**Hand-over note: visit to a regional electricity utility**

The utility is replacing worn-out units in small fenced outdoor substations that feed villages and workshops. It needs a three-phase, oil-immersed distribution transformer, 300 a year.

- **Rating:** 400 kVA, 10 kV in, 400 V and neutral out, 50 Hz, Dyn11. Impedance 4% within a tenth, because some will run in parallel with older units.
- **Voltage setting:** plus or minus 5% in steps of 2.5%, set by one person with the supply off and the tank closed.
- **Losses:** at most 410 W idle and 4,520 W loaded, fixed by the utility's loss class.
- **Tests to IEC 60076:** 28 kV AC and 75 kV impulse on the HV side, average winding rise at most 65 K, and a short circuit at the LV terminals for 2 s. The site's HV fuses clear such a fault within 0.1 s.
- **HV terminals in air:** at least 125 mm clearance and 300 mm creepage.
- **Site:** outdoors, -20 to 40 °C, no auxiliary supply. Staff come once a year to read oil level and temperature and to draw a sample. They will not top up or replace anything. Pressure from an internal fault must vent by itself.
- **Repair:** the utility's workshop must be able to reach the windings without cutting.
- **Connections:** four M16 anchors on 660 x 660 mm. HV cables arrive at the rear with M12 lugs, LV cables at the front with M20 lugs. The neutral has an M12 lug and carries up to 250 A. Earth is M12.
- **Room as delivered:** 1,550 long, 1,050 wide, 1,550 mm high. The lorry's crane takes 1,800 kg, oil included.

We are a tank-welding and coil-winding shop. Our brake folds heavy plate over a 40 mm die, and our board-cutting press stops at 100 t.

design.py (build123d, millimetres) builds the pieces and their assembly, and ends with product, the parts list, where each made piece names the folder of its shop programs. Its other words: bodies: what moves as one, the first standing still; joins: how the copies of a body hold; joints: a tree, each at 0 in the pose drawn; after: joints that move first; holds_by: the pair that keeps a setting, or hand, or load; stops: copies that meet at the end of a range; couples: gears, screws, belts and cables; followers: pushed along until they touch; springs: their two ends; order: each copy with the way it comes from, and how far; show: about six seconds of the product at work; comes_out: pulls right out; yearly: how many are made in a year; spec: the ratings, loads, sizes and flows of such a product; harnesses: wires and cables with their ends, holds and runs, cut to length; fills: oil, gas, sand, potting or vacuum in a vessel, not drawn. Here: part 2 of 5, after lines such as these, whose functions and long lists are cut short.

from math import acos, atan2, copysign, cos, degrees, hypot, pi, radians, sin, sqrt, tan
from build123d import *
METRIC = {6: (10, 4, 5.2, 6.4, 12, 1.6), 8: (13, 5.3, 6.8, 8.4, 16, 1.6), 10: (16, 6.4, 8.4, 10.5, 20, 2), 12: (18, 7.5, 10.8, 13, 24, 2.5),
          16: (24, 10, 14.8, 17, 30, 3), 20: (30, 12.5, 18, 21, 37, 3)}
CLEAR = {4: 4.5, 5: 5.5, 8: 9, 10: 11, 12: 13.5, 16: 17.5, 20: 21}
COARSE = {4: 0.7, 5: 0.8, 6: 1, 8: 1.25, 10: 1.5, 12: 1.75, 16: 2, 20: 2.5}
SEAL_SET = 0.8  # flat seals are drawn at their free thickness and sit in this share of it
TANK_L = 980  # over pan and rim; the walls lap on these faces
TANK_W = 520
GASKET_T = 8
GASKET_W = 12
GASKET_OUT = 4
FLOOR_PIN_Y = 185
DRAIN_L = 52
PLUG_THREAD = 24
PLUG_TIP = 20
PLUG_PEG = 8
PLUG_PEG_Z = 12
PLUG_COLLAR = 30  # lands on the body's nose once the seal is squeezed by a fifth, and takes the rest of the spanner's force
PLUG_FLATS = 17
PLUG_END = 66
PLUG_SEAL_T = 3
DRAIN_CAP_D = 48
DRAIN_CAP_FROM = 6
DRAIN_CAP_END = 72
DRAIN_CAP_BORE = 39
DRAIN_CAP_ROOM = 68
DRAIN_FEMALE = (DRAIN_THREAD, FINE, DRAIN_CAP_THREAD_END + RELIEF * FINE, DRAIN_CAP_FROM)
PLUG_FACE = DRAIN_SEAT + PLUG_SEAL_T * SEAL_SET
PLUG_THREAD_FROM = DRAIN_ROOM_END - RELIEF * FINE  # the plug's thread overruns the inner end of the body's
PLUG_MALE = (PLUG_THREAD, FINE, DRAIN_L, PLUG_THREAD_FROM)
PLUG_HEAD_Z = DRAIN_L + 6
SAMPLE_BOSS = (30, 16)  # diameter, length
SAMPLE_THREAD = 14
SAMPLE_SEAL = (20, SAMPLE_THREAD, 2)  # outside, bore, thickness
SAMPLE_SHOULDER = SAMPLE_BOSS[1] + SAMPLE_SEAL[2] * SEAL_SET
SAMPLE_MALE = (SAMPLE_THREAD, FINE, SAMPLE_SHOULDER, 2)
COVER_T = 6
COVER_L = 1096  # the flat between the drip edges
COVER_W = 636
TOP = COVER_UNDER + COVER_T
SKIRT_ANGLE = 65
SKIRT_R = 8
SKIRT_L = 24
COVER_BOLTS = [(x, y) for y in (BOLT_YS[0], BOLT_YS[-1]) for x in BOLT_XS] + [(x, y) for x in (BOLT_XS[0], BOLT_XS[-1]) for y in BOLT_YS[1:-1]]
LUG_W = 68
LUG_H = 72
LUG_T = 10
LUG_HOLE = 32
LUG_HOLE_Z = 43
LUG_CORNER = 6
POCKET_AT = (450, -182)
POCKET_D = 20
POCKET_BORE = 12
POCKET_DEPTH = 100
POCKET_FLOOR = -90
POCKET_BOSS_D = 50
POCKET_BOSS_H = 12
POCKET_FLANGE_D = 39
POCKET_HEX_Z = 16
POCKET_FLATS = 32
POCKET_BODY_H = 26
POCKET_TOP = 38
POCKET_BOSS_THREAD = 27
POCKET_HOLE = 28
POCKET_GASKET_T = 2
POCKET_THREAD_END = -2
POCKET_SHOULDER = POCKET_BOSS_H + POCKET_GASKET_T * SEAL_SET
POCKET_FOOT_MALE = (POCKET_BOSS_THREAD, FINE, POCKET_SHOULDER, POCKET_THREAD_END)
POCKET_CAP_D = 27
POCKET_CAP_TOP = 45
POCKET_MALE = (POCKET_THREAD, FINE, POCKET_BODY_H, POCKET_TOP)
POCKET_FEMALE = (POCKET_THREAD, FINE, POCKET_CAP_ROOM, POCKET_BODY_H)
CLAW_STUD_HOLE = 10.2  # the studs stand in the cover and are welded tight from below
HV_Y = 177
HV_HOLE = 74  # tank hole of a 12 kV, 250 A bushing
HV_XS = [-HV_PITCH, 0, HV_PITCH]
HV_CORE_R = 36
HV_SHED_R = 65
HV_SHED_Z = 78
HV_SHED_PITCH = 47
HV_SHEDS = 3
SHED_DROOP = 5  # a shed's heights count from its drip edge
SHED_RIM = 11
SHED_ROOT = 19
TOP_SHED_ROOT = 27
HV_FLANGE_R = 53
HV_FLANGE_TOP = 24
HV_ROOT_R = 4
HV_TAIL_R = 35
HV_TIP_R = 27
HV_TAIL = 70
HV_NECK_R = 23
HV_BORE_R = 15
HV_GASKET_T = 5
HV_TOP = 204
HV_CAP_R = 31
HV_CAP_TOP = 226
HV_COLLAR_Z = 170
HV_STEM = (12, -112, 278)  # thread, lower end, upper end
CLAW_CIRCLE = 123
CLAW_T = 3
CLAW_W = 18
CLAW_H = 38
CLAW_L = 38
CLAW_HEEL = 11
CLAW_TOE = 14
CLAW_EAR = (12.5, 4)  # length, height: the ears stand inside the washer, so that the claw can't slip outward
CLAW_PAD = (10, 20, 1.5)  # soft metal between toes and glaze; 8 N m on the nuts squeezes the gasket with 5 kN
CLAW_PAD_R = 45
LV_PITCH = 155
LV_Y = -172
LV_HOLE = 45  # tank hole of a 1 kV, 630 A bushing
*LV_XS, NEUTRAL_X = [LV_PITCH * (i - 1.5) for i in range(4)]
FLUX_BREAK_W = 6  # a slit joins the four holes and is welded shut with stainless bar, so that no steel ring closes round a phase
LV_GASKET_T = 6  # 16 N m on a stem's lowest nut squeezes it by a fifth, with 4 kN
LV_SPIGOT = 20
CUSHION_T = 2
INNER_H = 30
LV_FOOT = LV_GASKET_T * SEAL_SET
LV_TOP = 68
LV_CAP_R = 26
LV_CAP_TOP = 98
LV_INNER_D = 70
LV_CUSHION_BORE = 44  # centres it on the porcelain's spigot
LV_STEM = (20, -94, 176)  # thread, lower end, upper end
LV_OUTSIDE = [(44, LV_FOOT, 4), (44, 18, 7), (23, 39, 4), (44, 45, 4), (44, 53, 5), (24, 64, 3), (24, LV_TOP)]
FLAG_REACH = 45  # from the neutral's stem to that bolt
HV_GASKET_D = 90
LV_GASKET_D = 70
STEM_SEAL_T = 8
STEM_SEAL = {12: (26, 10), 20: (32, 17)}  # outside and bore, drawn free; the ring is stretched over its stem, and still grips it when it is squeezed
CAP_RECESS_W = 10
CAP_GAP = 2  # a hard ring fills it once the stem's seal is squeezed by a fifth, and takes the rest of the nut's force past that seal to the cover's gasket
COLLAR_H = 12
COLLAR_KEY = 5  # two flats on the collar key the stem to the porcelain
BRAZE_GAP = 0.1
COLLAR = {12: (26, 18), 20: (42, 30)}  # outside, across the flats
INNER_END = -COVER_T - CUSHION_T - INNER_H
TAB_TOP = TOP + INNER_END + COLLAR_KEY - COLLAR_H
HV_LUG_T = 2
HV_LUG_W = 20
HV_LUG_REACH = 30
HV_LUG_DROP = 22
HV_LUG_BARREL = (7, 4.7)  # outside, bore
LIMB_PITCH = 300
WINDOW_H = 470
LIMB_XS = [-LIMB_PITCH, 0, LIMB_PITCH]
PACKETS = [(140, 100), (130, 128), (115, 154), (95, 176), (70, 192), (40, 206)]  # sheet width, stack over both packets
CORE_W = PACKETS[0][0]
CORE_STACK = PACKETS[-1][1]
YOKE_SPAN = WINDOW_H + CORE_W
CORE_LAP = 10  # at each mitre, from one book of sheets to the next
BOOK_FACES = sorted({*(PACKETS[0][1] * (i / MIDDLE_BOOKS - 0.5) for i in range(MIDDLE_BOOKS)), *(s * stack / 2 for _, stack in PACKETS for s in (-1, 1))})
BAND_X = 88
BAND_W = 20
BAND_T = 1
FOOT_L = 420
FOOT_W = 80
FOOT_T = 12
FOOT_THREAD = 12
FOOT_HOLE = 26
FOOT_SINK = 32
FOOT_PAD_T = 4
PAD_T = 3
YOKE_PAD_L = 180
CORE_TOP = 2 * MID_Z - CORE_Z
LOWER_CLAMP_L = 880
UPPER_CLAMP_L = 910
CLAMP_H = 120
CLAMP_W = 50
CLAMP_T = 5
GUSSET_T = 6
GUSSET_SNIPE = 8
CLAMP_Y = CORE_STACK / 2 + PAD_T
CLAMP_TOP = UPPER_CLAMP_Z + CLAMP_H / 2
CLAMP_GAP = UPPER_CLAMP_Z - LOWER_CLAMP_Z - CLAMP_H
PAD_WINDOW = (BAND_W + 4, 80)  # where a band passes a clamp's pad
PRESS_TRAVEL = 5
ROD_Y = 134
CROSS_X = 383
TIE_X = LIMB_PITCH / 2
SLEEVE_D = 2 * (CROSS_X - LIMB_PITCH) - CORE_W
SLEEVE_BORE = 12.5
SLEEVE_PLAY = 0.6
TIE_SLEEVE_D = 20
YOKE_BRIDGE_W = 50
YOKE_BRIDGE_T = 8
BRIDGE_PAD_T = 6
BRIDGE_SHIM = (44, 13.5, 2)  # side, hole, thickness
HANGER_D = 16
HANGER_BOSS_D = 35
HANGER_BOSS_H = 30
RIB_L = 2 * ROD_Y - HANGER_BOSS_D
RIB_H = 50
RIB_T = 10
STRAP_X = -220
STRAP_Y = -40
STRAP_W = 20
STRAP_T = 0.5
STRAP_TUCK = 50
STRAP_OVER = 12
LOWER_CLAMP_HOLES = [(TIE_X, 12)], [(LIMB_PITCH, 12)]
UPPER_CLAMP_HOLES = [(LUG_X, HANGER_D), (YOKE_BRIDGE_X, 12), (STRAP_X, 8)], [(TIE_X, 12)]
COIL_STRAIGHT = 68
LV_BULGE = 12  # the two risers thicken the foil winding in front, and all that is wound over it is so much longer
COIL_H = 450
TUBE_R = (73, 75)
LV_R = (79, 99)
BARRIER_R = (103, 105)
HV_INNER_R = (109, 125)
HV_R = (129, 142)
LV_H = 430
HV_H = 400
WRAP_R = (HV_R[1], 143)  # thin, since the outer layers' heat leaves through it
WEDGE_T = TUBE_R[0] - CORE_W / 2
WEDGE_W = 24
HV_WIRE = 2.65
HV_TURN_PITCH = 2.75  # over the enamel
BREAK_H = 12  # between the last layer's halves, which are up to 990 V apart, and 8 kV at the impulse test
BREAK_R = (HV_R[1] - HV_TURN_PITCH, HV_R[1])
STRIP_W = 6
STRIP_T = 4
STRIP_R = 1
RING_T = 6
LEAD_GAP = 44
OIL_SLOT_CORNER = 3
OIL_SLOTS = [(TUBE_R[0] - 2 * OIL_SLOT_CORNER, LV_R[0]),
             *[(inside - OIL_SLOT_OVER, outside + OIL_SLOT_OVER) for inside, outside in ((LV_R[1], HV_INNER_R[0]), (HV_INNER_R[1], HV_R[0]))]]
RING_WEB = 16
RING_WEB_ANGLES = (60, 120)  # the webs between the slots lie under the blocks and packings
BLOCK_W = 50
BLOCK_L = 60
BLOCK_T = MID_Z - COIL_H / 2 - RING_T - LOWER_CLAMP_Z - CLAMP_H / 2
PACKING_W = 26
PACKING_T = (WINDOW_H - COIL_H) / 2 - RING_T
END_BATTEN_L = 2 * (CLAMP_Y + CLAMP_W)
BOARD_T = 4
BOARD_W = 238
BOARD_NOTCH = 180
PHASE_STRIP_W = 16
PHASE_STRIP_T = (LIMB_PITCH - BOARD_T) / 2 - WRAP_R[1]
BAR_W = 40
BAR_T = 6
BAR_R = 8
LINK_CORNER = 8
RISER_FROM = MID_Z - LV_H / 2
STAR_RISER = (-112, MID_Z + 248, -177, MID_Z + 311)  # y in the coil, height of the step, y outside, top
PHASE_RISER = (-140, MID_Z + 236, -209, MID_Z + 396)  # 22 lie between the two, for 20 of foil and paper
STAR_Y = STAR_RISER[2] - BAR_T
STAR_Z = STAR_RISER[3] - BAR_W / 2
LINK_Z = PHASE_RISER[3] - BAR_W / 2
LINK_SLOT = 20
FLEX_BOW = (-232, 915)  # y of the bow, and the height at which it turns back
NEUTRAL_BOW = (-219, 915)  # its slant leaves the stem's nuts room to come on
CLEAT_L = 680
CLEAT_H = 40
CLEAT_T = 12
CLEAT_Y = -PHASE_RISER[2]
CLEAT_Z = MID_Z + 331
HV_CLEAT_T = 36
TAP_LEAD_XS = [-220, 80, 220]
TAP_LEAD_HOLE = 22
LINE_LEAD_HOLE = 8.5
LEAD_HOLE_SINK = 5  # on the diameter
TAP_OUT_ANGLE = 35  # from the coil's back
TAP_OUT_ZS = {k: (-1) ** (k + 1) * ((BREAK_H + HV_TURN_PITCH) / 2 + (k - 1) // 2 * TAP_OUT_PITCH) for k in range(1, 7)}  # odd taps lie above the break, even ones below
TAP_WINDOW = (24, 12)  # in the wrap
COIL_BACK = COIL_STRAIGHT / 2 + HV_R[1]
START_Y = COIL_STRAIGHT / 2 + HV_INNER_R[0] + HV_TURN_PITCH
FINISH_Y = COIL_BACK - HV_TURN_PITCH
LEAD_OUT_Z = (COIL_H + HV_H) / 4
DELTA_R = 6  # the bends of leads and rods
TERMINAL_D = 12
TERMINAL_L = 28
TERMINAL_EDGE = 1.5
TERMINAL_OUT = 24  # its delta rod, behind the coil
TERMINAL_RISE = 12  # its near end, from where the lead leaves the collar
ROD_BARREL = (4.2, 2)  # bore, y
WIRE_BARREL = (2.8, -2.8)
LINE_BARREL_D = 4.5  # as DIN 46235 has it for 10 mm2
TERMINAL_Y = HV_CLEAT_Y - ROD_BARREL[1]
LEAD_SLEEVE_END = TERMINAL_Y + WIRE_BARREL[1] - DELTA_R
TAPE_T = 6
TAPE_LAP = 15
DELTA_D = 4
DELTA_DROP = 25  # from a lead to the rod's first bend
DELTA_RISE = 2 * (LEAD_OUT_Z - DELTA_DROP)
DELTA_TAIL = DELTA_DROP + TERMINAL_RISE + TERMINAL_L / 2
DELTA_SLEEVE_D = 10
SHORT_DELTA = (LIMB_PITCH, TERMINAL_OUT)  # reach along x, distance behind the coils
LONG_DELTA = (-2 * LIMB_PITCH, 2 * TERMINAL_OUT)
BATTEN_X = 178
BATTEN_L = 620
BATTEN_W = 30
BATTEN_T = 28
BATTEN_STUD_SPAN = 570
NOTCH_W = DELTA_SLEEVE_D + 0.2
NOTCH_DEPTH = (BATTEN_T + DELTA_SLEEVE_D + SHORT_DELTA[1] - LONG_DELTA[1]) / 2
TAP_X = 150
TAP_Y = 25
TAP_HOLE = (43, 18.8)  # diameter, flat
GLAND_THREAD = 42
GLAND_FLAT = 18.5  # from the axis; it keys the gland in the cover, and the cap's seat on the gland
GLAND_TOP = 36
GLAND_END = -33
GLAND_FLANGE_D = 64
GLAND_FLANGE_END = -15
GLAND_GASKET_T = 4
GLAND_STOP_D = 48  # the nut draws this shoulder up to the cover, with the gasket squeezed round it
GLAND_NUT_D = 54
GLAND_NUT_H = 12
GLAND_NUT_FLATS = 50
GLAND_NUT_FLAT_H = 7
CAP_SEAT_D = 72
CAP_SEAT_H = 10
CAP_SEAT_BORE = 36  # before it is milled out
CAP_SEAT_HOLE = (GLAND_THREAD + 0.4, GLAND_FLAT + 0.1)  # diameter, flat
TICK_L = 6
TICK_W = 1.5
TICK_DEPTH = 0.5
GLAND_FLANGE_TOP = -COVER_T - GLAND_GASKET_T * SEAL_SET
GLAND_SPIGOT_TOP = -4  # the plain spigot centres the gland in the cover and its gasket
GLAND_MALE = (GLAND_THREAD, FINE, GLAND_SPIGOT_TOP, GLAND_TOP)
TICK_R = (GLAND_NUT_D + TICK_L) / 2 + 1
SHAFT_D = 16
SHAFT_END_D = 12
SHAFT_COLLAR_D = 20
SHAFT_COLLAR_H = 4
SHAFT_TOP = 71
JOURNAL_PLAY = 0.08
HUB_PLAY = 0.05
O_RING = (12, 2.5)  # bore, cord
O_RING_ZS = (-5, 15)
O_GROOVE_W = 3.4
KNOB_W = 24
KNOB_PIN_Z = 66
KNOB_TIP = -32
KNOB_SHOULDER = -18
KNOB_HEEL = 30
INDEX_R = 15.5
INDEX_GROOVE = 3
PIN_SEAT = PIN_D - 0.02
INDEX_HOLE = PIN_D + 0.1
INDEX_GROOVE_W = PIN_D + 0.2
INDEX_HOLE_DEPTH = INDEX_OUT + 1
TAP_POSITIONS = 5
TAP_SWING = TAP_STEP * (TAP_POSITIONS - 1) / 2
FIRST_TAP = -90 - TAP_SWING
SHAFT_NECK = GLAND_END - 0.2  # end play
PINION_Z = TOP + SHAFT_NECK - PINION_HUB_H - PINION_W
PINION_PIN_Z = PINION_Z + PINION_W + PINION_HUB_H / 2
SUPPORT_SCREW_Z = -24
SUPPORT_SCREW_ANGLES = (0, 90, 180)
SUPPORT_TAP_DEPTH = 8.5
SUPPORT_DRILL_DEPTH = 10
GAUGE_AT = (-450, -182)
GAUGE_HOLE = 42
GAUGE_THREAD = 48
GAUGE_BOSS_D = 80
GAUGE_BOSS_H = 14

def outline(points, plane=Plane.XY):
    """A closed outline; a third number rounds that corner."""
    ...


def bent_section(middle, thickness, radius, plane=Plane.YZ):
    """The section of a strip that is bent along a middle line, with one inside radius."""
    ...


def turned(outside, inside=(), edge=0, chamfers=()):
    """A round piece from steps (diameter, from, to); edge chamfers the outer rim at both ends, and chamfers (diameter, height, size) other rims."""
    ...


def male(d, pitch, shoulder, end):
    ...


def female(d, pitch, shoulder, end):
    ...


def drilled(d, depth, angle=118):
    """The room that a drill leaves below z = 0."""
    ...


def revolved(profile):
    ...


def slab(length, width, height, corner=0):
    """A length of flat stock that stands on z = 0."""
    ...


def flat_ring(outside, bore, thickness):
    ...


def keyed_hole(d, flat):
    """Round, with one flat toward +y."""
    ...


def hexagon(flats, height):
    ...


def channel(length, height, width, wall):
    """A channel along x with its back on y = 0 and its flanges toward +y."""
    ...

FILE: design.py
def make_drain_plug():
    with BuildPart() as piece:
        add(turned([(PLUG_PEG, PLUG_PEG_Z, PLUG_FACE), (PLUG_TIP, PLUG_FACE, PLUG_THREAD_FROM),
                    *male(*PLUG_MALE), (PLUG_COLLAR, DRAIN_L, PLUG_HEAD_Z), (PLUG_TIP, PLUG_HEAD_Z, PLUG_END)],
                   chamfers=[(PLUG_PEG, PLUG_PEG_Z, 1), (PLUG_THREAD, PLUG_THREAD_FROM, 1), (PLUG_COLLAR, PLUG_HEAD_Z, 1), (PLUG_TIP, PLUG_END, 1.4)]))
        with BuildSketch(Plane.XY.offset(PLUG_HEAD_Z)):
            Circle(PLUG_COLLAR / 2)
            RegularPolygon(PLUG_FLATS / 2, 6, major_radius=False, mode=Mode.SUBTRACT)
        extrude(amount=PLUG_END - PLUG_HEAD_Z, mode=Mode.SUBTRACT)
    return piece.part


def make_drain_seal():
    return flat_ring(PLUG_TIP, PLUG_PEG, PLUG_SEAL_T)


def make_drain_cap():
    return turned([(DRAIN_CAP_D, DRAIN_CAP_FROM, DRAIN_CAP_END)], [(DRAIN_CAP_BORE, DRAIN_CAP_FROM, DRAIN_CAP_ROOM), *female(*DRAIN_FEMALE)], edge=1)


def make_sample_boss():
    d, length = SAMPLE_BOSS
    return turned([(d, 0, length)], [(SAMPLE_THREAD, 0, length)], chamfers=[(d, length, 1)])


def make_sample_seal():
    return flat_ring(*SAMPLE_SEAL)


def make_sample_valve():
    """Drawn shut and as one body, with the cap on its hose tail."""
    hex_top = SAMPLE_SHOULDER + 10
    with BuildPart() as piece:
        add(turned([*male(*SAMPLE_MALE), (18, SAMPLE_SHOULDER, hex_top + 18), (14, hex_top + 18, hex_top + 36)], edge=0.8))
        add(Pos(0, 0, SAMPLE_SHOULDER) * hexagon(22, 10))
        add(Pos(0, 0, hex_top + 9) * BACK * turned([(8, 0, 20), (18, 20, 28)]))
    return piece.part


# ======== Cover

def make_cover():
    corner = (SKIRT_R + COVER_T / 2) * tan(radians(SKIRT_ANGLE / 2))
    out, drop = (corner + SKIRT_L) * cos(radians(SKIRT_ANGLE)), (corner + SKIRT_L) * sin(radians(SKIRT_ANGLE))
    holes = [(CLEAR[12], COVER_BOLTS), (HV_HOLE, [(x, HV_Y) for x in HV_XS]), (LV_HOLE, [(x, LV_Y) for x in (*LV_XS, NEUTRAL_X)]),
             (GAUGE_HOLE, [GAUGE_AT]), (POCKET_HOLE, [POCKET_AT]), (CLAW_STUD_HOLE, [(p.position.X, p.position.Y) for p in CLAWS])]
    with BuildPart() as piece:
        for plane, across, along in ((Plane.YZ, COVER_W, COVER_L), (Plane.XZ, COVER_L, COVER_W)):
            u, z = across / 2 + corner, -COVER_T / 2
            extrude(bent_section([(-u - out, z - drop), (-u, z), (u, z), (u + out, z - drop)], COVER_T, SKIRT_R, plane), along / 2, both=True)
        for d, places in holes:
            with Locations(places):
                Hole(d / 2)
        with BuildSketch():
            with Locations(((LV_XS[0] + NEUTRAL_X) / 2, LV_Y)):
                Rectangle(NEUTRAL_X - LV_XS[0], FLUX_BREAK_W)
            with Locations((TAP_X, TAP_Y)):
                add(keyed_hole(*TAP_HOLE))
        extrude(amount=-COVER_T, mode=Mode.SUBTRACT)
    return piece.part


def make_flux_break():
    """Fills the slit from a phase's hole, which lies round the origin, to the next hole."""
    with BuildPart() as piece:
        with BuildSketch(Plane.YZ.offset(LV_HOLE / 2)):
            Rectangle(FLUX_BREAK_W, COVER_T)
        extrude(amount=LV_PITCH - LV_HOLE)
    return piece.part


def make_cover_gasket():
    with BuildPart() as piece:
        with BuildSketch():
            RectangleRounded(TANK_L + 2 * (GASKET_OUT + GASKET_W), TANK_W + 2 * (GASKET_OUT + GASKET_W), GASKET_W)
            RectangleRounded(TANK_L + 2 * GASKET_OUT, TANK_W + 2 * GASKET_OUT, GASKET_OUT, mode=Mode.SUBTRACT)
        extrude(amount=GASKET_T / 2, both=True)
    return piece.part


def make_cover_lug():
    with BuildPart() as piece:
        extrude(outline([(-LUG_W / 2, 0), (LUG_W / 2, 0), (LUG_W / 2, LUG_H, LUG_CORNER), (-LUG_W / 2, LUG_H, LUG_CORNER)]), LUG_T / 2, both=True)
        with Locations((0, LUG_HOLE_Z)):
            Hole(LUG_HOLE / 2)
    return piece.part


def make_cover_rib():
    """Lies between two hangers' bosses, and carries their load to the lug when core and coils are lifted out."""
    return slab(RIB_T, RIB_L, RIB_H)


def make_hanger_boss():
    return turned([(HANGER_BOSS_D, 0, HANGER_BOSS_H)], [(HANGER_D, 0, HANGER_BOSS_H)], chamfers=[(HANGER_BOSS_D, 0, 1)])


def make_gauge_boss():
    return turned([(GAUGE_BOSS_D, 0, GAUGE_BOSS_H)], [(GAUGE_THREAD, 0, GAUGE_BOSS_H)], chamfers=[(GAUGE_BOSS_D, GAUGE_BOSS_H, 1)])


def make_pocket_boss():
    return turned([(POCKET_BOSS_D, 0, POCKET_BOSS_H)], [(POCKET_BOSS_THREAD, 0, POCKET_BOSS_H)], chamfers=[(POCKET_BOSS_D, POCKET_BOSS_H, 1)])


def make_pocket_gasket():
    return flat_ring(POCKET_FLANGE_D, POCKET_BOSS_THREAD, POCKET_GASKET_T)


def pocket_blank():
    with BuildPart() as piece:
        add(turned([(POCKET_D, -POCKET_DEPTH, POCKET_THREAD_END), *male(*POCKET_FOOT_MALE), (POCKET_FLANGE_D, POCKET_SHOULDER, POCKET_BODY_H), *male(*POCKET_MALE)],
                   edge=1, chamfers=[(POCKET_BOSS_THREAD, POCKET_THREAD_END, 1), (POCKET_FLANGE_D, POCKET_BODY_H, 2.5)]))
        with Locations((0, 0, POCKET_TOP)):
            add(drilled(POCKET_BORE, POCKET_TOP - POCKET_FLOOR, 140), mode=Mode.SUBTRACT)
    return piece.part


def make_thermometer_pocket():
    """A blind well in the top oil, screwed into its boss by a hexagon."""
    with BuildPart() as piece:
        add(pocket_blank())
        with BuildSketch(Plane.XY.offset(POCKET_HEX_Z)):
            Circle(POCKET_FLANGE_D)
            RegularPolygon(POCKET_FLATS / 2, 6, major_radius=False, mode=Mode.SUBTRACT)
        extrude(amount=POCKET_BODY_H - POCKET_HEX_Z, mode=Mode.SUBTRACT)
    return piece.part


def make_pocket_cap():
    with BuildPart() as piece:
        add(turned([(POCKET_CAP_D, POCKET_BODY_H, POCKET_CAP_TOP)], female(*POCKET_FEMALE)))
        fillet(piece.edges().sort_by(Axis.Z)[-1], 4)
    return piece.part


# ======== Bushings

def key_recess(d, floor):
    """The room in a porcelain for the flats of a stem's collar."""
    outside, flats = COLLAR[d]
    with BuildSketch(Plane.XY.offset(floor)) as sketch:
        Circle(outside / 2 + 1)
        Rectangle(flats + 1, outside + 2, mode=Mode.INTERSECT)
    return sketch.sketch


def make_hv_porcelain():
    foot, hole_r = HV_GASKET_T * SEAL_SET, HV_STEM[0] / 2 + 1
    profile = [(HV_BORE_R, -HV_TAIL), (HV_TIP_R, -HV_TAIL, 4), (HV_TAIL_R, -HV_TAIL / 2, 10), (HV_TAIL_R, foot),
               (HV_FLANGE_R, foot, 3), (HV_FLANGE_R, HV_FLANGE_TOP, 3), (HV_CORE_R, HV_FLANGE_TOP, HV_ROOT_R)]
    for i in range(HV_SHEDS):
        z = HV_SHED_Z + i * HV_SHED_PITCH
        root = (HV_CORE_R, z + SHED_ROOT, 6) if i < HV_SHEDS - 1 else (HV_NECK_R, z + TOP_SHED_ROOT, 5)
        profile += [(HV_CORE_R, z + SHED_DROOP, 5), (HV_SHED_R, z, 4), (HV_SHED_R, z + SHED_RIM, 7), root]
    profile += [(HV_NECK_R, HV_TOP), (hole_r, HV_TOP), (hole_r, HV_COLLAR_Z - COLLAR_KEY), (HV_BORE_R, HV_COLLAR_Z - COLLAR_KEY)]
    with BuildPart() as piece:
        revolve(outline(profile, Plane.XZ), Axis.Z)
        extrude(key_recess(HV_STEM[0], HV_COLLAR_Z), -COLLAR_KEY, mode=Mode.SUBTRACT)
    return piece.part


def make_claw():
    """Folded round its stud, which lies along x: two toes bear on a pad on the porcelain's flange, and the heel on the cover."""
    y, z = (CLAW_W - CLAW_T) / 2, -CLAW_T / 2
    sole, ear_from, ear_top = HV_FLANGE_TOP + CLAW_PAD[2], CLAW_EAR[0] - CLAW_L, CLAW_H + CLAW_EAR[1]
    cheek = [(0, 0), (CLAW_H, 0), (CLAW_H, ear_from), (ear_top, ear_from, 1.5), (ear_top, -CLAW_L, 8),
             (sole, -CLAW_L, 1.5), (sole, CLAW_TOE - CLAW_L, 3), (0, -CLAW_HEEL, 2)]
    with BuildPart() as piece:
        extrude(bent_section([(-y, -CLAW_L), (-y, z), (y, z), (y, -CLAW_L)], CLAW_T, CLAW_T), ear_top, dir=(1, 0, 0))
        extrude(outline(cheek, Plane.XZ), CLAW_W, both=True, mode=Mode.INTERSECT)
    return piece.part


def make_claw_pad():
    """Its tongue lies between the claw's cheeks and against the stud."""
    reach = CLAW_CIRCLE / 2 - CLAW_PAD_R
    with BuildPart() as piece:
        with BuildSketch():
            RectangleRounded(*CLAW_PAD[:2], 2)
            Rectangle(reach - 3, CLAW_W - 2 * CLAW_T - 0.2, align=(Align.MIN, Align.CENTER))
            with Locations((reach, 0)):
                Circle(CLAW_STUD_HOLE / 2, mode=Mode.SUBTRACT)
        extrude(amount=CLAW_PAD[2])
    return piece.part


def porcelain_cap(d, radius, seat, top, rounding):
    """Presses the stem's seal on the porcelain below."""
    hole_r, recess_r, rim, floor = d / 2 + 1, d / 2 + CAP_RECESS_W, seat + CAP_GAP, seat + STEM_SEAL_T * SEAL_SET
    return revolved([(hole_r, floor), (recess_r, floor), (recess_r, rim), (radius, rim, rounding[0]), (radius, top, rounding[1]), (hole_r, top)])


def make_hv_cap():
    return porcelain_cap(HV_STEM[0], HV_CAP_R, HV_TOP, HV_CAP_TOP, (6, 13))


def make_lv_cap():
    return porcelain_cap(LV_STEM[0], LV_CAP_R, LV_TOP, LV_CAP_TOP, (2, 4))


def low_porcelain(d, hole, outside):
    hole_r, spigot_r = d / 2 + 1, hole / 2 - 1
    return revolved([(hole_r, -LV_SPIGOT), (spigot_r, -LV_SPIGOT, 2), (spigot_r, LV_FOOT), *outside, (hole_r, outside[-1][1])])


def make_lv_porcelain():
    return low_porcelain(LV_STEM[0], LV_HOLE, LV_OUTSIDE)


def inner_insulator(d, hole, outside):
    hole_r, top, floor = d / 2 + 1, INNER_END + INNER_H, -LV_SPIGOT - 2
    with BuildPart() as piece:
        add(revolved([(hole_r, INNER_END), (outside / 2, INNER_END, 6), (outside / 2, top, 2), (hole / 2, top), (hole / 2, floor), (hole_r, floor)]))
        extrude(key_recess(d, INNER_END), COLLAR_KEY, mode=Mode.SUBTRACT)
    return piece.part


def make_lv_inner_insulator():
    return inner_insulator(LV_STEM[0], LV_HOLE, LV_INNER_D)


def make_hv_stem():
    return turned([HV_STEM], edge=1)


def make_lv_stem():
    return turned([LV_STEM], edge=1.5)


def make_neutral_flag():
    """Sits on the neutral's stem as a phase cable's lug does on its own, and takes a smaller lug in front."""
    with BuildPart() as piece:
        with BuildSketch():
            with Locations((0, -FLAG_REACH / 2)):
                RectangleRounded(BAR_W, FLAG_REACH + BAR_W, LINK_CORNER)
            Circle(CLEAR[20] / 2, mode=Mode.SUBTRACT)
            with Locations((0, -FLAG_REACH)):
                Circle(CLEAR[12] / 2, mode=Mode.SUBTRACT)
        extrude(amount=BAR_T)
    return piece.part


def stem_collar(d):
    """Brazed on its stem; the keyed end is at z = 0."""
    outside, flats = COLLAR[d]
    with BuildPart() as piece:
        add(turned([(outside, -COLLAR_H, 0)], [(d + BRAZE_GAP, -COLLAR_H, 0)]))
        with BuildSketch():
            with GridLocations(flats + outside, 0, 2, 1):
                Rectangle(outside, outside)
        extrude(amount=-COLLAR_KEY, mode=Mode.SUBTRACT)
    return piece.part


def make_small_collar():
    return stem_collar(HV_STEM[0])


def make_large_collar():
    return stem_collar(LV_STEM[0])


def make_hv_gasket():
    return flat_ring(HV_GASKET_D, 2 * HV_TAIL_R, HV_GASKET_T)


def make_lv_gasket():
    return flat_ring(LV_GASKET_D, LV_HOLE, LV_GASKET_T)


def stem_seal(d):
    return flat_ring(*STEM_SEAL[d], STEM_SEAL_T)


def make_small_stem_seal():
    return stem_seal(HV_STEM[0])


def make_large_stem_seal():
    return stem_seal(LV_STEM[0])


def stop_ring(d, neck_r):
    return flat_ring(2 * neck_r, d + 2 * CAP_RECESS_W, CAP_GAP)


def make_small_stop_ring():
    return stop_ring(HV_STEM[0], HV_NECK_R)


def make_large_stop_ring():
    return stop_ring(LV_STEM[0], LV_OUTSIDE[-1][0])


def make_lead_lug():
    outside, bore = HV_LUG_BARREL
    with BuildPart() as piece:
        with BuildSketch():
            Circle(HV_LUG_W / 2)
            SlotCenterPoint((0, HV_LUG_REACH / 2), (0, HV_LUG_REACH), outside + 2)
            Circle(METRIC[12][3] / 2, mode=Mode.SUBTRACT)
        extrude(amount=-HV_LUG_T)
        with Locations((0, HV_LUG_REACH)):
            add(turned([(outside, -HV_LUG_DROP, 0)], [(bore, -HV_LUG_DROP, -HV_LUG_DROP / 3)]))
    return piece.part


def make_lv_cushion():
    return flat_ring(LV_INNER_D, LV_CUSHION_BORE, CUSHION_T)


# ======== Core and frame

def core_leg(length, mitres):
    """Books of sheets along x and square to y; each is cut to mitres(shift) in x and z, and the shift changes sides from book to book, so that the joints lap."""
    with BuildPart() as piece:
        for i, (front, back) in enumerate(zip(BOOK_FACES, BOOK_FACES[1:])):
            width = next(width for width, stack in PACKETS if stack > abs(front + back))
            with BuildSketch(Plane.XZ.offset(-back)):
                add(outline(mitres((-1) ** i * CORE_LAP / 2)))
                Rectangle(length + CORE_W, width, mode=Mode.INTERSECT)
            extrude(amount=back - front)
    return piece.part


def make_bottom_yoke():
    end, w = LIMB_PITCH, CORE_W / 2 + 1
    corners = [(-end - w, -w), (end + w, -w), (end - w, w), (w, w), (0, 0), (-w, w), (w - end, w)]
    return core_leg(2 * end, lambda shift: [(x + shift, z) for x, z in corners])


def make_top_yoke():
    with BuildPart() as piece:
        add(make_bottom_yoke(), rotation=(0, 180, 0))
        with Locations((STRAP_X, STRAP_Y, CORE_W / 2)):  # the sheets part for the earth strap
            Box(STRAP_W, STRAP_T, 2 * STRAP_TUCK, mode=Mode.SUBTRACT)
    return piece.part


def make_outer_limb():
    end, w = YOKE_SPAN / 2, CORE_W / 2 + 1
    corners = [(-end - w, -w), (end + w, -w), (end - w, w), (w - end, w)]
    return core_leg(2 * end, lambda shift: [(x + shift, z) for x, z in corners])


def make_centre_limb():
    end, w = YOKE_SPAN / 2, CORE_W / 2 + CORE_LAP
    return core_leg(2 * end, lambda shift: [(-end, -shift), (w - end, -w - shift), (end - w, shift - w), (end, shift), (end - w, w + shift), (w - end, w - shift)])


def make_yoke_band():
    """Resin-glass tape, wound tight over the corners of all the packets."""
    with BuildPart() as piece:
        with BuildSketch(Plane.YZ):
            quarter = [(stack / 2, width / 2) for width, stack in PACKETS]
            half = quarter[::-1] + [(-y, z) for y, z in quarter]
            yoke = Polygon(*half, *[(-y, -z) for y, z in half])
            offset(amount=BAND_T)
            add(yoke, mode=Mode.SUBTRACT)
        extrude(amount=BAND_W / 2, both=True)
    return piece.part


def make_core_foot():
    with BuildPart() as piece:
        add(slab(FOOT_W, FOOT_L, FOOT_T))
        with GridLocations(0, 2 * ROD_Y, 1, 2):
            Hole(FOOT_THREAD / 2)
        with Locations(Plane.XY.rotated((180, 0, 0))), GridLocations(0, 2 * FLOOR_PIN_Y, 1, 2):
            CounterSinkHole(FOOT_HOLE / 2, FOOT_SINK / 2, counter_sink_angle=90)
    return piece.part


def make_foot_pad():
    return slab(FOOT_W, YOKE_PAD_L, FOOT_PAD_T)


def make_yoke_bridge():
    """Lies across the upper clamps and holds the top yoke down."""
    with BuildPart() as piece:
        add(slab(YOKE_BRIDGE_W, 2 * (CLAMP_Y + CLAMP_W), YOKE_BRIDGE_T))
        with GridLocations(0, 2 * ROD_Y, 1, 2):
            Hole(CLEAR[12] / 2)
    return piece.part


def make_bridge_pad():
    return slab(YOKE_BRIDGE_W, YOKE_PAD_L, BRIDGE_PAD_T)


def make_bridge_shim():
    side, hole, thickness = BRIDGE_SHIM
    with BuildPart() as piece:
        add(slab(side, side, thickness, corner=3))
        Hole(hole / 2)
    return piece.part


def make_rod_sleeve():
    """Insulates a cross rod, and bears on the outer limb to keep the mitres shut."""
    return flat_ring(SLEEVE_D, SLEEVE_BORE, CORE_STACK - SLEEVE_PLAY)


def make_tie_sleeve():
    """Covers a tie rod where it passes the coils and the delta."""
    return flat_ring(TIE_SLEEVE_D, SLEEVE_BORE, CLAMP_GAP - PRESS_TRAVEL)


def make_clamp_pad():
    with BuildPart() as piece:
        add(slab(LOWER_CLAMP_L, CLAMP_H, PAD_T))
        with GridLocations(2 * CROSS_X, 0, 2, 1):
            Hole(CLEAR[12] / 2)
        with BuildSketch():
            with GridLocations(2 * BAND_X, 0, 2, 1):
                RectangleRounded(*PAD_WINDOW, 2)
        extrude(amount=PAD_T, mode=Mode.SUBTRACT)
    return piece.part


def yoke_clamp(length, top_holes, bottom_holes):
    with BuildPart() as piece:
        add(channel(length, CLAMP_H, CLAMP_W, CLAMP_T))
        for holes, way in ((top_holes, 1), (bottom_holes, -1)):
            with BuildSketch():
                for x, d in holes:
                    with Locations((0, ROD_Y - CLAMP_Y)), GridLocations(2 * abs(x), 0, 2, 1):
                        Circle(CLEAR[d] / 2)
            extrude(amount=way * CLAMP_H, mode=Mode.SUBTRACT)
        with BuildSketch(Plane.XZ):
            with GridLocations(2 * CROSS_X, 0, 2, 1):
                Circle(CLEAR[12] / 2)
        extrude(amount=-CLAMP_T, mode=Mode.SUBTRACT)
    return piece.part


def make_lower_clamp():
    return yoke_clamp(LOWER_CLAMP_L, *LOWER_CLAMP_HOLES)


def make_upper_clamp():
    return yoke_clamp(UPPER_CLAMP_L, *UPPER_CLAMP_HOLES)

def make_clamp_gusset():
    """Props a clamp's flanges where rods, blocks and feet load them; its snipes clear the channel's roots."""
    with BuildPart() as piece:
        with BuildSketch() as plate:
            Rectangle(CLAMP_W - CLAMP_T, CLAMP_H - 2 * CLAMP_T, align=(Align.MIN, Align.CENTER))
            chamfer(plate.vertices().group_by(Axis.X)[0], GUSSET_SNIPE)
        extrude(amount=GUSSET_T / 2, both=True)
    return piece.part


def make_earth_strap():
    """The core's one earth: tucked into the top yoke and bolted to the clamp."""
    end, z = CORE_TOP - CLAMP_TOP - STRAP_TUCK, STRAP_T / 2
    with BuildPart() as piece:
        extrude(bent_section([(STRAP_Y, end), (STRAP_Y, z), (-ROD_Y - STRAP_OVER, z)], STRAP_T, STRAP_T), STRAP_W / 2, both=True)
        with Locations((0, -ROD_Y)):
            Hole(CLEAR[8] / 2)
    return piece.part


# ======== Coils

def bulge(radius):
    return LV_BULGE if radius > LV_R[0] else 0


def coil_rays(angles, radius):
    """Frames on a shell of this radius, whose x points outward: on its two flat sides, and from either centre of the oblong section."""
    return [Rot(0, 0, half) * Pos(0, y, 0) * Rot(0, 0, a) * Pos(radius, 0, 0) for half, longer in ((0, 0), (180, bulge(radius)))
            for y, a in [(0, 0), *[(COIL_STRAIGHT / 2 + longer, a) for a in angles]]]


def on_riser(ray):
    return ray.position.Y < 0 and abs(ray.position.X) < BAR_W / 2


def oblong_band(radii):
    with BuildSketch() as band:
        for radius, mode in ((radii[1], Mode.ADD), (radii[0], Mode.SUBTRACT)):
            with Locations((0, -bulge(radius) / 2)):
                SlotCenterToCenter(COIL_STRAIGHT + bulge(radius), 2 * radius, rotation=90, mode=mode)
    return band.sketch


def oblong_ring(radii, height, gap=0):
    """A shell round a limb, centred in height; a gap in front lets the risers pass."""
    with BuildPart() as piece:
        with BuildSketch():
            add(oblong_band(radii))
            if gap:
                Rectangle(gap, COIL_STRAIGHT + radii[1], align=(Align.CENTER, Align.MAX), mode=Mode.SUBTRACT)
        extrude(amount=height / 2, both=True)
    return piece.part


def make_core_tube():
    return oblong_ring(TUBE_R, COIL_H)


def lv_shell(height):
    """The foil begins on the star riser and ends on the phase riser."""
    with BuildPart() as piece:
        add(oblong_ring(LV_R, height))
        with Locations((0, STAR_RISER[0] + BAR_T / 2), (0, PHASE_RISER[0] - BAR_T / 2)):
            Box(BAR_W, 2 * BAR_T, height, mode=Mode.SUBTRACT)
    return piece.part


def make_lv_winding():
    return lv_shell(LV_H)


def make_lv_end_collar():
    return lv_shell((COIL_H - LV_H) / 2)


def make_barrier():
    return oblong_ring(BARRIER_R, COIL_H)


def bent_rod(corners, d=DELTA_D, bore=0):
    with BuildPart() as piece:
        with BuildLine():
            FilletPolyline(*corners, radius=DELTA_R)
        with BuildSketch(Plane(corners[0], z_dir=Vector(corners[1]) - Vector(corners[0]))):
            Circle(d / 2)
            if bore:
                Circle(bore / 2, mode=Mode.SUBTRACT)
        sweep()
    return piece.part


def lead_out_line(y, end=1):
    """Out of the turns, back through the collar, and on through a terminal; end is 1 at the top and -1 at the bottom."""
    barrel_y = TERMINAL_Y + WIRE_BARREL[1]
    return [(0, u, end * z) for u, z in ((y, HV_H / 2), (y, LEAD_OUT_Z), (barrel_y, LEAD_OUT_Z), (barrel_y, LEAD_OUT_Z + TERMINAL_RISE + TERMINAL_L))]


# Wire and layer paper are drawn as one body on each side of the duct, and so are the two parts that only the tap changer joins
def make_hv_inner_winding():
    """The layers under the duct; they start at the top and end at the bottom."""
    with BuildPart() as piece:
        add(oblong_ring(HV_INNER_R, HV_H))
        add(bent_rod(lead_out_line(START_Y), HV_WIRE))
    return piece.part


def make_hv_winding():
    """The same wire crosses the duct uncut, and finishes at the bottom of the last layer, which is broken in the middle and tapped on both sides of the break."""
    with BuildPart() as piece:
        add(oblong_ring(HV_R, HV_H))
        add(make_break_spacer(), mode=Mode.SUBTRACT)
        with BuildSketch(Plane.YZ.offset(HV_R[0])):
            with Locations((COIL_STRAIGHT / 4, HV_TURN_PITCH - HV_H / 2)):
                Circle(HV_WIRE / 2)
        extrude(amount=-STRIP_T)
        add(bent_rod(lead_out_line(FINISH_Y, -1), HV_WIRE))
    return piece.part


def make_break_spacer():
    """Keeps the halves of the last layer apart, and passes the clamping force from one to the other."""
    return oblong_ring(BREAK_R, BREAK_H)


def lead_sleeve(y):
    """Crepe paper on a lead, between its two bends."""
    return turned([(DELTA_SLEEVE_D, y + DELTA_R, LEAD_SLEEVE_END)], [(HV_WIRE, y + DELTA_R, LEAD_SLEEVE_END)])


def make_start_sleeve():
    return lead_sleeve(START_Y)


def make_finish_sleeve():
    return lead_sleeve(FINISH_Y)


def terminal_blank():
    r = TERMINAL_D / 2
    return revolved([(0, 0), (r, 0, TERMINAL_EDGE), (r, TERMINAL_L, TERMINAL_EDGE), (0, TERMINAL_L)])


def make_coil_terminal():
    """A soft copper crimp with two bores: the coil's stripped wire fills one, and a delta rod and, at a start, the line lead meet in the other."""
    with BuildPart() as piece:
        add(terminal_blank())
        with Locations((0, WIRE_BARREL[1], TERMINAL_L)):
            Hole(WIRE_BARREL[0] / 2)
        with Locations((0, ROD_BARREL[1], TERMINAL_L)):
            Hole(ROD_BARREL[0] / 2)
            add(drilled(LINE_BARREL_D, TERMINAL_L / 2), mode=Mode.SUBTRACT)
    return piece.part


def make_joint_tape():
    """Crepe paper over a crimped terminal; it laps the paper of the coil's lead, the rod and the line lead. Its origin is level with the coil's lead."""
    r, top = TERMINAL_D / 2 + TAPE_T, TERMINAL_RISE + TERMINAL_L
    with BuildPart() as piece:
        add(turned([(2 * r, -TAPE_LAP, top + TAPE_LAP)], [(TERMINAL_D, TERMINAL_RISE, top)], edge=TAPE_T / 2))
        with Locations((0, ROD_BARREL[1])):
            add(turned([(DELTA_SLEEVE_D, -TAPE_LAP, 0), (DELTA_D, 0, top), (LINE_LEAD_HOLE, top, top + TAPE_LAP)]), mode=Mode.SUBTRACT)
        add(turned([(DELTA_SLEEVE_D, -r, LEAD_SLEEVE_END - TERMINAL_Y)]), rotation=(-90, 0, 0), mode=Mode.SUBTRACT)
        add(bent_rod([(0, -r, 0), (0, WIRE_BARREL[1], 0), (0, WIRE_BARREL[1], top)], HV_WIRE), mode=Mode.SUBTRACT)
    return piece.part


def hv_collar(radii):
    """Notched at the back, on the winding's side, for a lead."""
    height = (COIL_H - HV_H) / 2
    with BuildPart() as piece:
        add(oblong_ring(radii, height))
        with Locations((0, 0, DELTA_SLEEVE_D / 2)):
            Box(NOTCH_W, COIL_BACK, height, align=(Align.CENTER, Align.MIN, Align.MAX), mode=Mode.SUBTRACT)
    return piece.part


def make_hv_inner_collar():
    return hv_collar(HV_INNER_R)


def make_hv_end_collar():
    return hv_collar(HV_R)


def make_coil_wrap():
    """Binds the last layer; the taps come out through its windows."""
    with BuildPart() as piece:
        add(oblong_ring(WRAP_R, HV_H))
        with BuildSketch(Pos(0, COIL_STRAIGHT / 2, 0) * Rot(0, 0, -TAP_OUT_ANGLE) * BACK):
            with Locations([(0, z) for z in TAP_OUT_ZS.values()]):
                Rectangle(*TAP_WINDOW)
        extrude(amount=2 * WRAP_R[1], mode=Mode.SUBTRACT)
    return piece.part


def make_limb_wedge():
    """Driven between limb and core tube, so that the foil can't buckle inward in a short circuit."""
    return slab(WEDGE_T, WEDGE_W, COIL_H)


def make_duct_strip():
    return slab(STRIP_T, STRIP_W, COIL_H, corner=STRIP_R)


def make_end_ring():
    """Spreads the clamping force over a coil's end; its slots let the oil through the ducts."""
    with BuildPart() as piece:
        add(oblong_ring((TUBE_R[0], HV_R[1]), RING_T, LEAD_GAP))
        with BuildSketch() as slots:
            for radii in OIL_SLOTS:
                add(oblong_band(radii))
            with Locations(coil_rays(RING_WEB_ANGLES, LV_R[1])):
                Rectangle(LV_R[1], RING_WEB, mode=Mode.SUBTRACT)
            fillet(slots.vertices(Select.LAST), OIL_SLOT_CORNER)
        extrude(amount=RING_T, both=True, mode=Mode.SUBTRACT)
    return piece.part


def make_end_block():
    return slab(BLOCK_W, BLOCK_L, BLOCK_T)


def make_window_packing():
    """Fills the gap between an end ring and a yoke; the upper ones are chosen to suit, and driven in once the coils are pressed."""
    return slab(PACKING_W, PACKETS[1][1], PACKING_T)


def make_end_batten():
    """Lies across the clamps' ends, and backs an outer coil where no yoke does."""
    return slab(PACKING_W, END_BATTEN_L, BLOCK_T)


def make_phase_board():
    """Stands between two coils; its ears reach past the yokes, rest on the lower clamps and leave the upper ones their travel."""
    with BuildPart() as piece:
        with BuildSketch():
            with Locations((0, -PRESS_TRAVEL / 2)):
                Rectangle(BOARD_W, CLAMP_GAP - PRESS_TRAVEL)
            with GridLocations(0, WINDOW_H + CORE_W, 1, 2):
                Rectangle(BOARD_NOTCH, CORE_W, mode=Mode.SUBTRACT)
        extrude(amount=BOARD_T / 2, both=True)
    return piece.part


def make_phase_strip():
    return slab(PHASE_STRIP_T, PHASE_STRIP_W, COIL_H)


# ======== Bars, rods and cleats

def riser_line(inside, step, outside, top):
    """The bar's middle in y and z: up through the coil, out under the clamp, and up again."""
    return [(inside, 0), (inside, step - RISER_FROM), (outside, step - RISER_FROM), (outside, top - RISER_FROM)]


def riser(*sizes):
    with BuildPart() as piece:
        extrude(bent_section(riser_line(*sizes), BAR_T, BAR_R), BAR_W / 2, both=True)
        with Locations(Plane.XZ), Locations((0, sizes[-1] - BAR_W / 2 - RISER_FROM)):  # bar end 40
            Hole(CLEAR[12] / 2)
    return piece.part


def make_star_riser():
    return riser(*STAR_RISER)


def make_phase_riser():
    return riser(*PHASE_RISER)


def make_star_bar():
    with BuildPart() as piece:
        Box(2 * LIMB_PITCH + BAR_W, BAR_W, BAR_T)
        with Locations([(x, 0) for x in (*LIMB_XS, NEUTRAL_X)]):
            Hole(CLEAR[12] / 2)
    return piece.part


def link(phase):
    """From a riser's bolt, at the origin, across to its flexible's, for which it has a slot."""
    reach = LV_XS[phase] - LIMB_XS[phase]
    with BuildPart() as piece:
        with BuildSketch():
            with Locations((reach / 2, 0)):
                RectangleRounded(abs(reach) + BAR_W, BAR_W, LINK_CORNER)
            Circle(CLEAR[12] / 2, mode=Mode.SUBTRACT)
            with Locations((reach, 0)):
                SlotOverall(LINK_SLOT, CLEAR[12], mode=Mode.SUBTRACT)
        extrude(amount=BAR_T / 2, both=True)
    return piece.part


def make_link_a():
    return link(2)


def make_link_b():
    return link(1)


def make_link_c():
    return link(0)


def flexible_line(bow, y, end):
    """The pack's middle in y and z, from the tab under a stem's collar, at the origin, round the bow and down."""
    (bow_y, turn_z), tab_z = bow, TAB_TOP - BAR_T / 2
    corners = [(LV_Y + BAR_W / 2, tab_z), (bow_y, tab_z), (bow_y, turn_z), (y, turn_z - (y - bow_y)), (y, end)]
    return [(u - LV_Y, v - TAB_TOP) for u, v in corners]


def flexible(d, bow, y, bolt_z, end):
    with BuildPart() as piece:
        extrude(bent_section(flexible_line(bow, y, end), BAR_T, BAR_R), BAR_W / 2, both=True)
        Hole(CLEAR[d] / 2, BAR_T)
        with Locations(Plane.XZ), Locations((0, bolt_z - TAB_TOP)):
            Hole(CLEAR[12] / 2)
    return piece.part


def make_flexible():
    """Its solid lower end reaches past the link's bolt into the cleats."""
    return flexible(LV_STEM[0], FLEX_BOW, -CLEAT_Y, LINK_Z, CLEAT_Z - CLEAT_H / 2)


def make_neutral_link():
    return flexible(LV_STEM[0], NEUTRAL_BOW, STAR_Y - BAR_T, STAR_Z, STAR_Z - BAR_W / 2)


def delta_line(across, stand_off, tail=DELTA_TAIL):
    """Down from the terminal of one coil's start, across, and down into that of another's finish; the origin is the middle of the slant."""
    x, y, z = -across / 2, TERMINAL_OUT - stand_off, DELTA_RISE / 2
    half = [(x, y, z + tail), *([(x, y, z)] if y else []), (x, 0, z)]
    return half + [(-x, y, -z) for x, y, z in half[::-1]]


def make_short_delta_rod():
    return bent_rod(delta_line(*SHORT_DELTA))


def make_long_delta_rod():
    return bent_rod(delta_line(*LONG_DELTA))


def delta_sleeve(across, stand_off):
    """A limp tube of crepe paper, drawn over a bent rod from joint to joint."""
    return bent_rod(delta_line(across, stand_off, DELTA_DROP), DELTA_SLEEVE_D, DELTA_D)


def make_short_delta_sleeve():
    return delta_sleeve(*SHORT_DELTA)


def make_long_delta_sleeve():
    return delta_sleeve(*LONG_DELTA)


def batten_notch(across):
    """Where a delta rod crosses a batten: the distance from its middle, and the angle to its length."""
    middle = LIMB_PITCH - abs(across) / 2
    return DELTA_RISE * (middle - BATTEN_X) / across, degrees(atan2(across, -DELTA_RISE))


def make_delta_batten():
    """Stands on the rear clamps between the delta's rods, and holds a short one in its front and the long one in its back."""
    with BuildPart() as piece:
        Box(BATTEN_L, BATTEN_W, BATTEN_T)
        for (across, _), side in ((SHORT_DELTA, -1), (LONG_DELTA, 1)):
            along, angle = batten_notch(across)
            with Locations(Pos(along, 0, side * BATTEN_T / 2) * Rot(0, 0, angle)):
                Box(3 * BATTEN_W, NOTCH_W, 2 * NOTCH_DEPTH, mode=Mode.SUBTRACT)
        with BuildSketch():  # either slot takes the upper clamp's whole travel
            with GridLocations(BATTEN_STUD_SPAN - PRESS_TRAVEL, 0, 2, 1):
                SlotCenterToCenter(PRESS_TRAVEL, CLEAR[10])
        extrude(amount=BATTEN_T, both=True, mode=Mode.SUBTRACT)
    return piece.part


def make_lv_cleat():
    """Two of them grip the phase risers and the flexibles; the slots drop over the studs."""
    with BuildPart() as piece:
        with BuildSketch():
            Rectangle(CLEAT_L, CLEAT_H)
            with Locations((0, -CLEAT_H / 2)), GridLocations(2 * TIE_X, 0, 2, 1):
                SlotCenterToCenter(CLEAT_H, CLEAR[10], rotation=90, mode=Mode.SUBTRACT)
        extrude(amount=CLEAT_T / 2, both=True)
    return piece.part


def make_hv_cleat():
    """Both mouths of each hole are countersunk, so that no edge chafes a lead."""
    with BuildPart() as piece:
        Box(CLEAT_L, HV_CLEAT_T, CLEAT_H)
        for d, places in ((TAP_LEAD_HOLE, TAP_LEAD_XS), (LINE_LEAD_HOLE, HV_XS)):
            with Locations([(x, 0) for x in places]), Locations([way * Pos(0, 0, CLEAT_H / 2) for way in (UP, DOWN)]):
                CounterSinkHole(d / 2, (d + LEAD_HOLE_SINK) / 2, CLEAT_H / 2, 90)
        with Locations(Plane.XZ), GridLocations(2 * TIE_X, 0, 2, 1):
            Hole(CLEAR[10] / 2)
    return piece.part


# ======== Tap changer

def index_groove():
    """Its ends stop the lifted index pin."""
    with BuildSketch() as groove:
        SlotArc(Edge.make_circle(INDEX_R, start_angle=FIRST_TAP, end_angle=FIRST_TAP + 2 * TAP_SWING), INDEX_GROOVE_W)
    return groove.sketch


def make_tap_gland():
    shoulder = GLAND_TOP - SHAFT_COLLAR_H
    with BuildPart() as piece:
        add(turned([(GLAND_THREAD - 0.1, GLAND_END, GLAND_FLANGE_END), (GLAND_FLANGE_D, GLAND_FLANGE_END, GLAND_FLANGE_TOP),
                    (GLAND_STOP_D, GLAND_FLANGE_TOP, -COVER_T), (GLAND_THREAD, -COVER_T, GLAND_SPIGOT_TOP), *male(*GLAND_MALE)],
                   [(SHAFT_D, GLAND_END, GLAND_TOP), (SHAFT_COLLAR_D + 0.5, shoulder, GLAND_TOP)], edge=1, chamfers=[(SHAFT_D, shoulder, 0.8)]))
        with Locations((0, GLAND_FLAT, -COVER_T)):
            Box(GLAND_THREAD, GLAND_THREAD, GLAND_TOP + COVER_T, align=(Align.CENTER, Align.MIN, Align.MIN), mode=Mode.SUBTRACT)
        extrude(index_groove().moved(Pos(0, 0, GLAND_TOP)), INDEX_GROOVE, dir=(0, 0, -1), mode=Mode.SUBTRACT)
        with Locations((0, 0, GLAND_TOP)), PolarLocations(INDEX_R, TAP_POSITIONS, FIRST_TAP, 2 * TAP_SWING, endpoint=True):
            add(drilled(INDEX_HOLE, INDEX_HOLE_DEPTH, 140), mode=Mode.SUBTRACT)
        with Locations([Rot(0, 0, a) * Pos(GLAND_THREAD / 2, 0, SUPPORT_SCREW_Z) * Rot(0, 90, 0) for a in SUPPORT_SCREW_ANGLES]):
            Hole(5 / 2, SUPPORT_TAP_DEPTH)
            add(drilled(5 - COARSE[5], SUPPORT_DRILL_DEPTH), mode=Mode.SUBTRACT)
    return piece.part


def make_gland_gasket():
    return flat_ring(GLAND_FLANGE_D - 2, GLAND_STOP_D, GLAND_GASKET_T)


def make_gland_nut():
    """Clamps the cap's seat, the cover and the gland's shoulder, metal on metal."""
    with BuildPart() as piece:
        add(turned([(GLAND_NUT_D, -GLAND_NUT_H, 0)], [(GLAND_THREAD, -GLAND_NUT_H, 0)], edge=0.8))
        with BuildSketch():
            with GridLocations(GLAND_NUT_FLATS + GLAND_NUT_D, 0, 2, 1):
                Rectangle(GLAND_NUT_D, GLAND_NUT_D)
        extrude(amount=-GLAND_NUT_FLAT_H, mode=Mode.SUBTRACT)
    return piece.part


def cap_seat_blank():
    return turned([(CAP_SEAT_D, 0, CAP_SEAT_H)], [(CAP_SEAT_BORE, 0, CAP_SEAT_H)], edge=1.3)


def make_cap_seat():
    """Threaded outside for the cap. The gland's flat takes the cap's torque past the nut, and keeps the five ticks in line with the index holes."""
    with BuildPart() as piece:
        add(cap_seat_blank())
        extrude(keyed_hole(*CAP_SEAT_HOLE), CAP_SEAT_H, mode=Mode.SUBTRACT)
        with BuildSketch(Plane.XY.offset(CAP_SEAT_H)):
            with PolarLocations(TICK_R, TAP_POSITIONS, FIRST_TAP, 2 * TAP_SWING, endpoint=True):
                SlotOverall(TICK_L, TICK_W)
        extrude(amount=-TICK_DEPTH, mode=Mode.SUBTRACT)
    return piece.part


def make_tap_shaft():
    journal, shoulder = SHAFT_D - JOURNAL_PLAY, GLAND_TOP - SHAFT_COLLAR_H
    with BuildPart() as piece:
        add(turned([(SHAFT_END_D - HUB_PLAY, PINION_Z - TOP, SHAFT_TOP), (journal, SHAFT_NECK, shoulder), (SHAFT_COLLAR_D, shoulder, GLAND_TOP - 0.5)],
                   edge=1, chamfers=[(journal, SHAFT_NECK, 1)]))
        for z in O_RING_ZS:
            with BuildSketch(Plane.XY.offset(z)):
                Circle(SHAFT_D)
                Circle(O_RING[0] / 2, mode=Mode.SUBTRACT)
            extrude(amount=O_GROOVE_W / 2, both=True, mode=Mode.SUBTRACT)
        with Locations(Plane.YZ), Locations((0, KNOB_PIN_Z), (0, PINION_PIN_Z - TOP)):
            Hole(PIN_SEAT / 2)
    return piece.part


def knob_outline():
    w = KNOB_W / 2
    return outline([(0, KNOB_TIP, 2), (w, KNOB_SHOULDER, 5), (w, KNOB_HEEL, 6), (-w, KNOB_HEEL, 6), (-w, KNOB_SHOULDER, 5)])
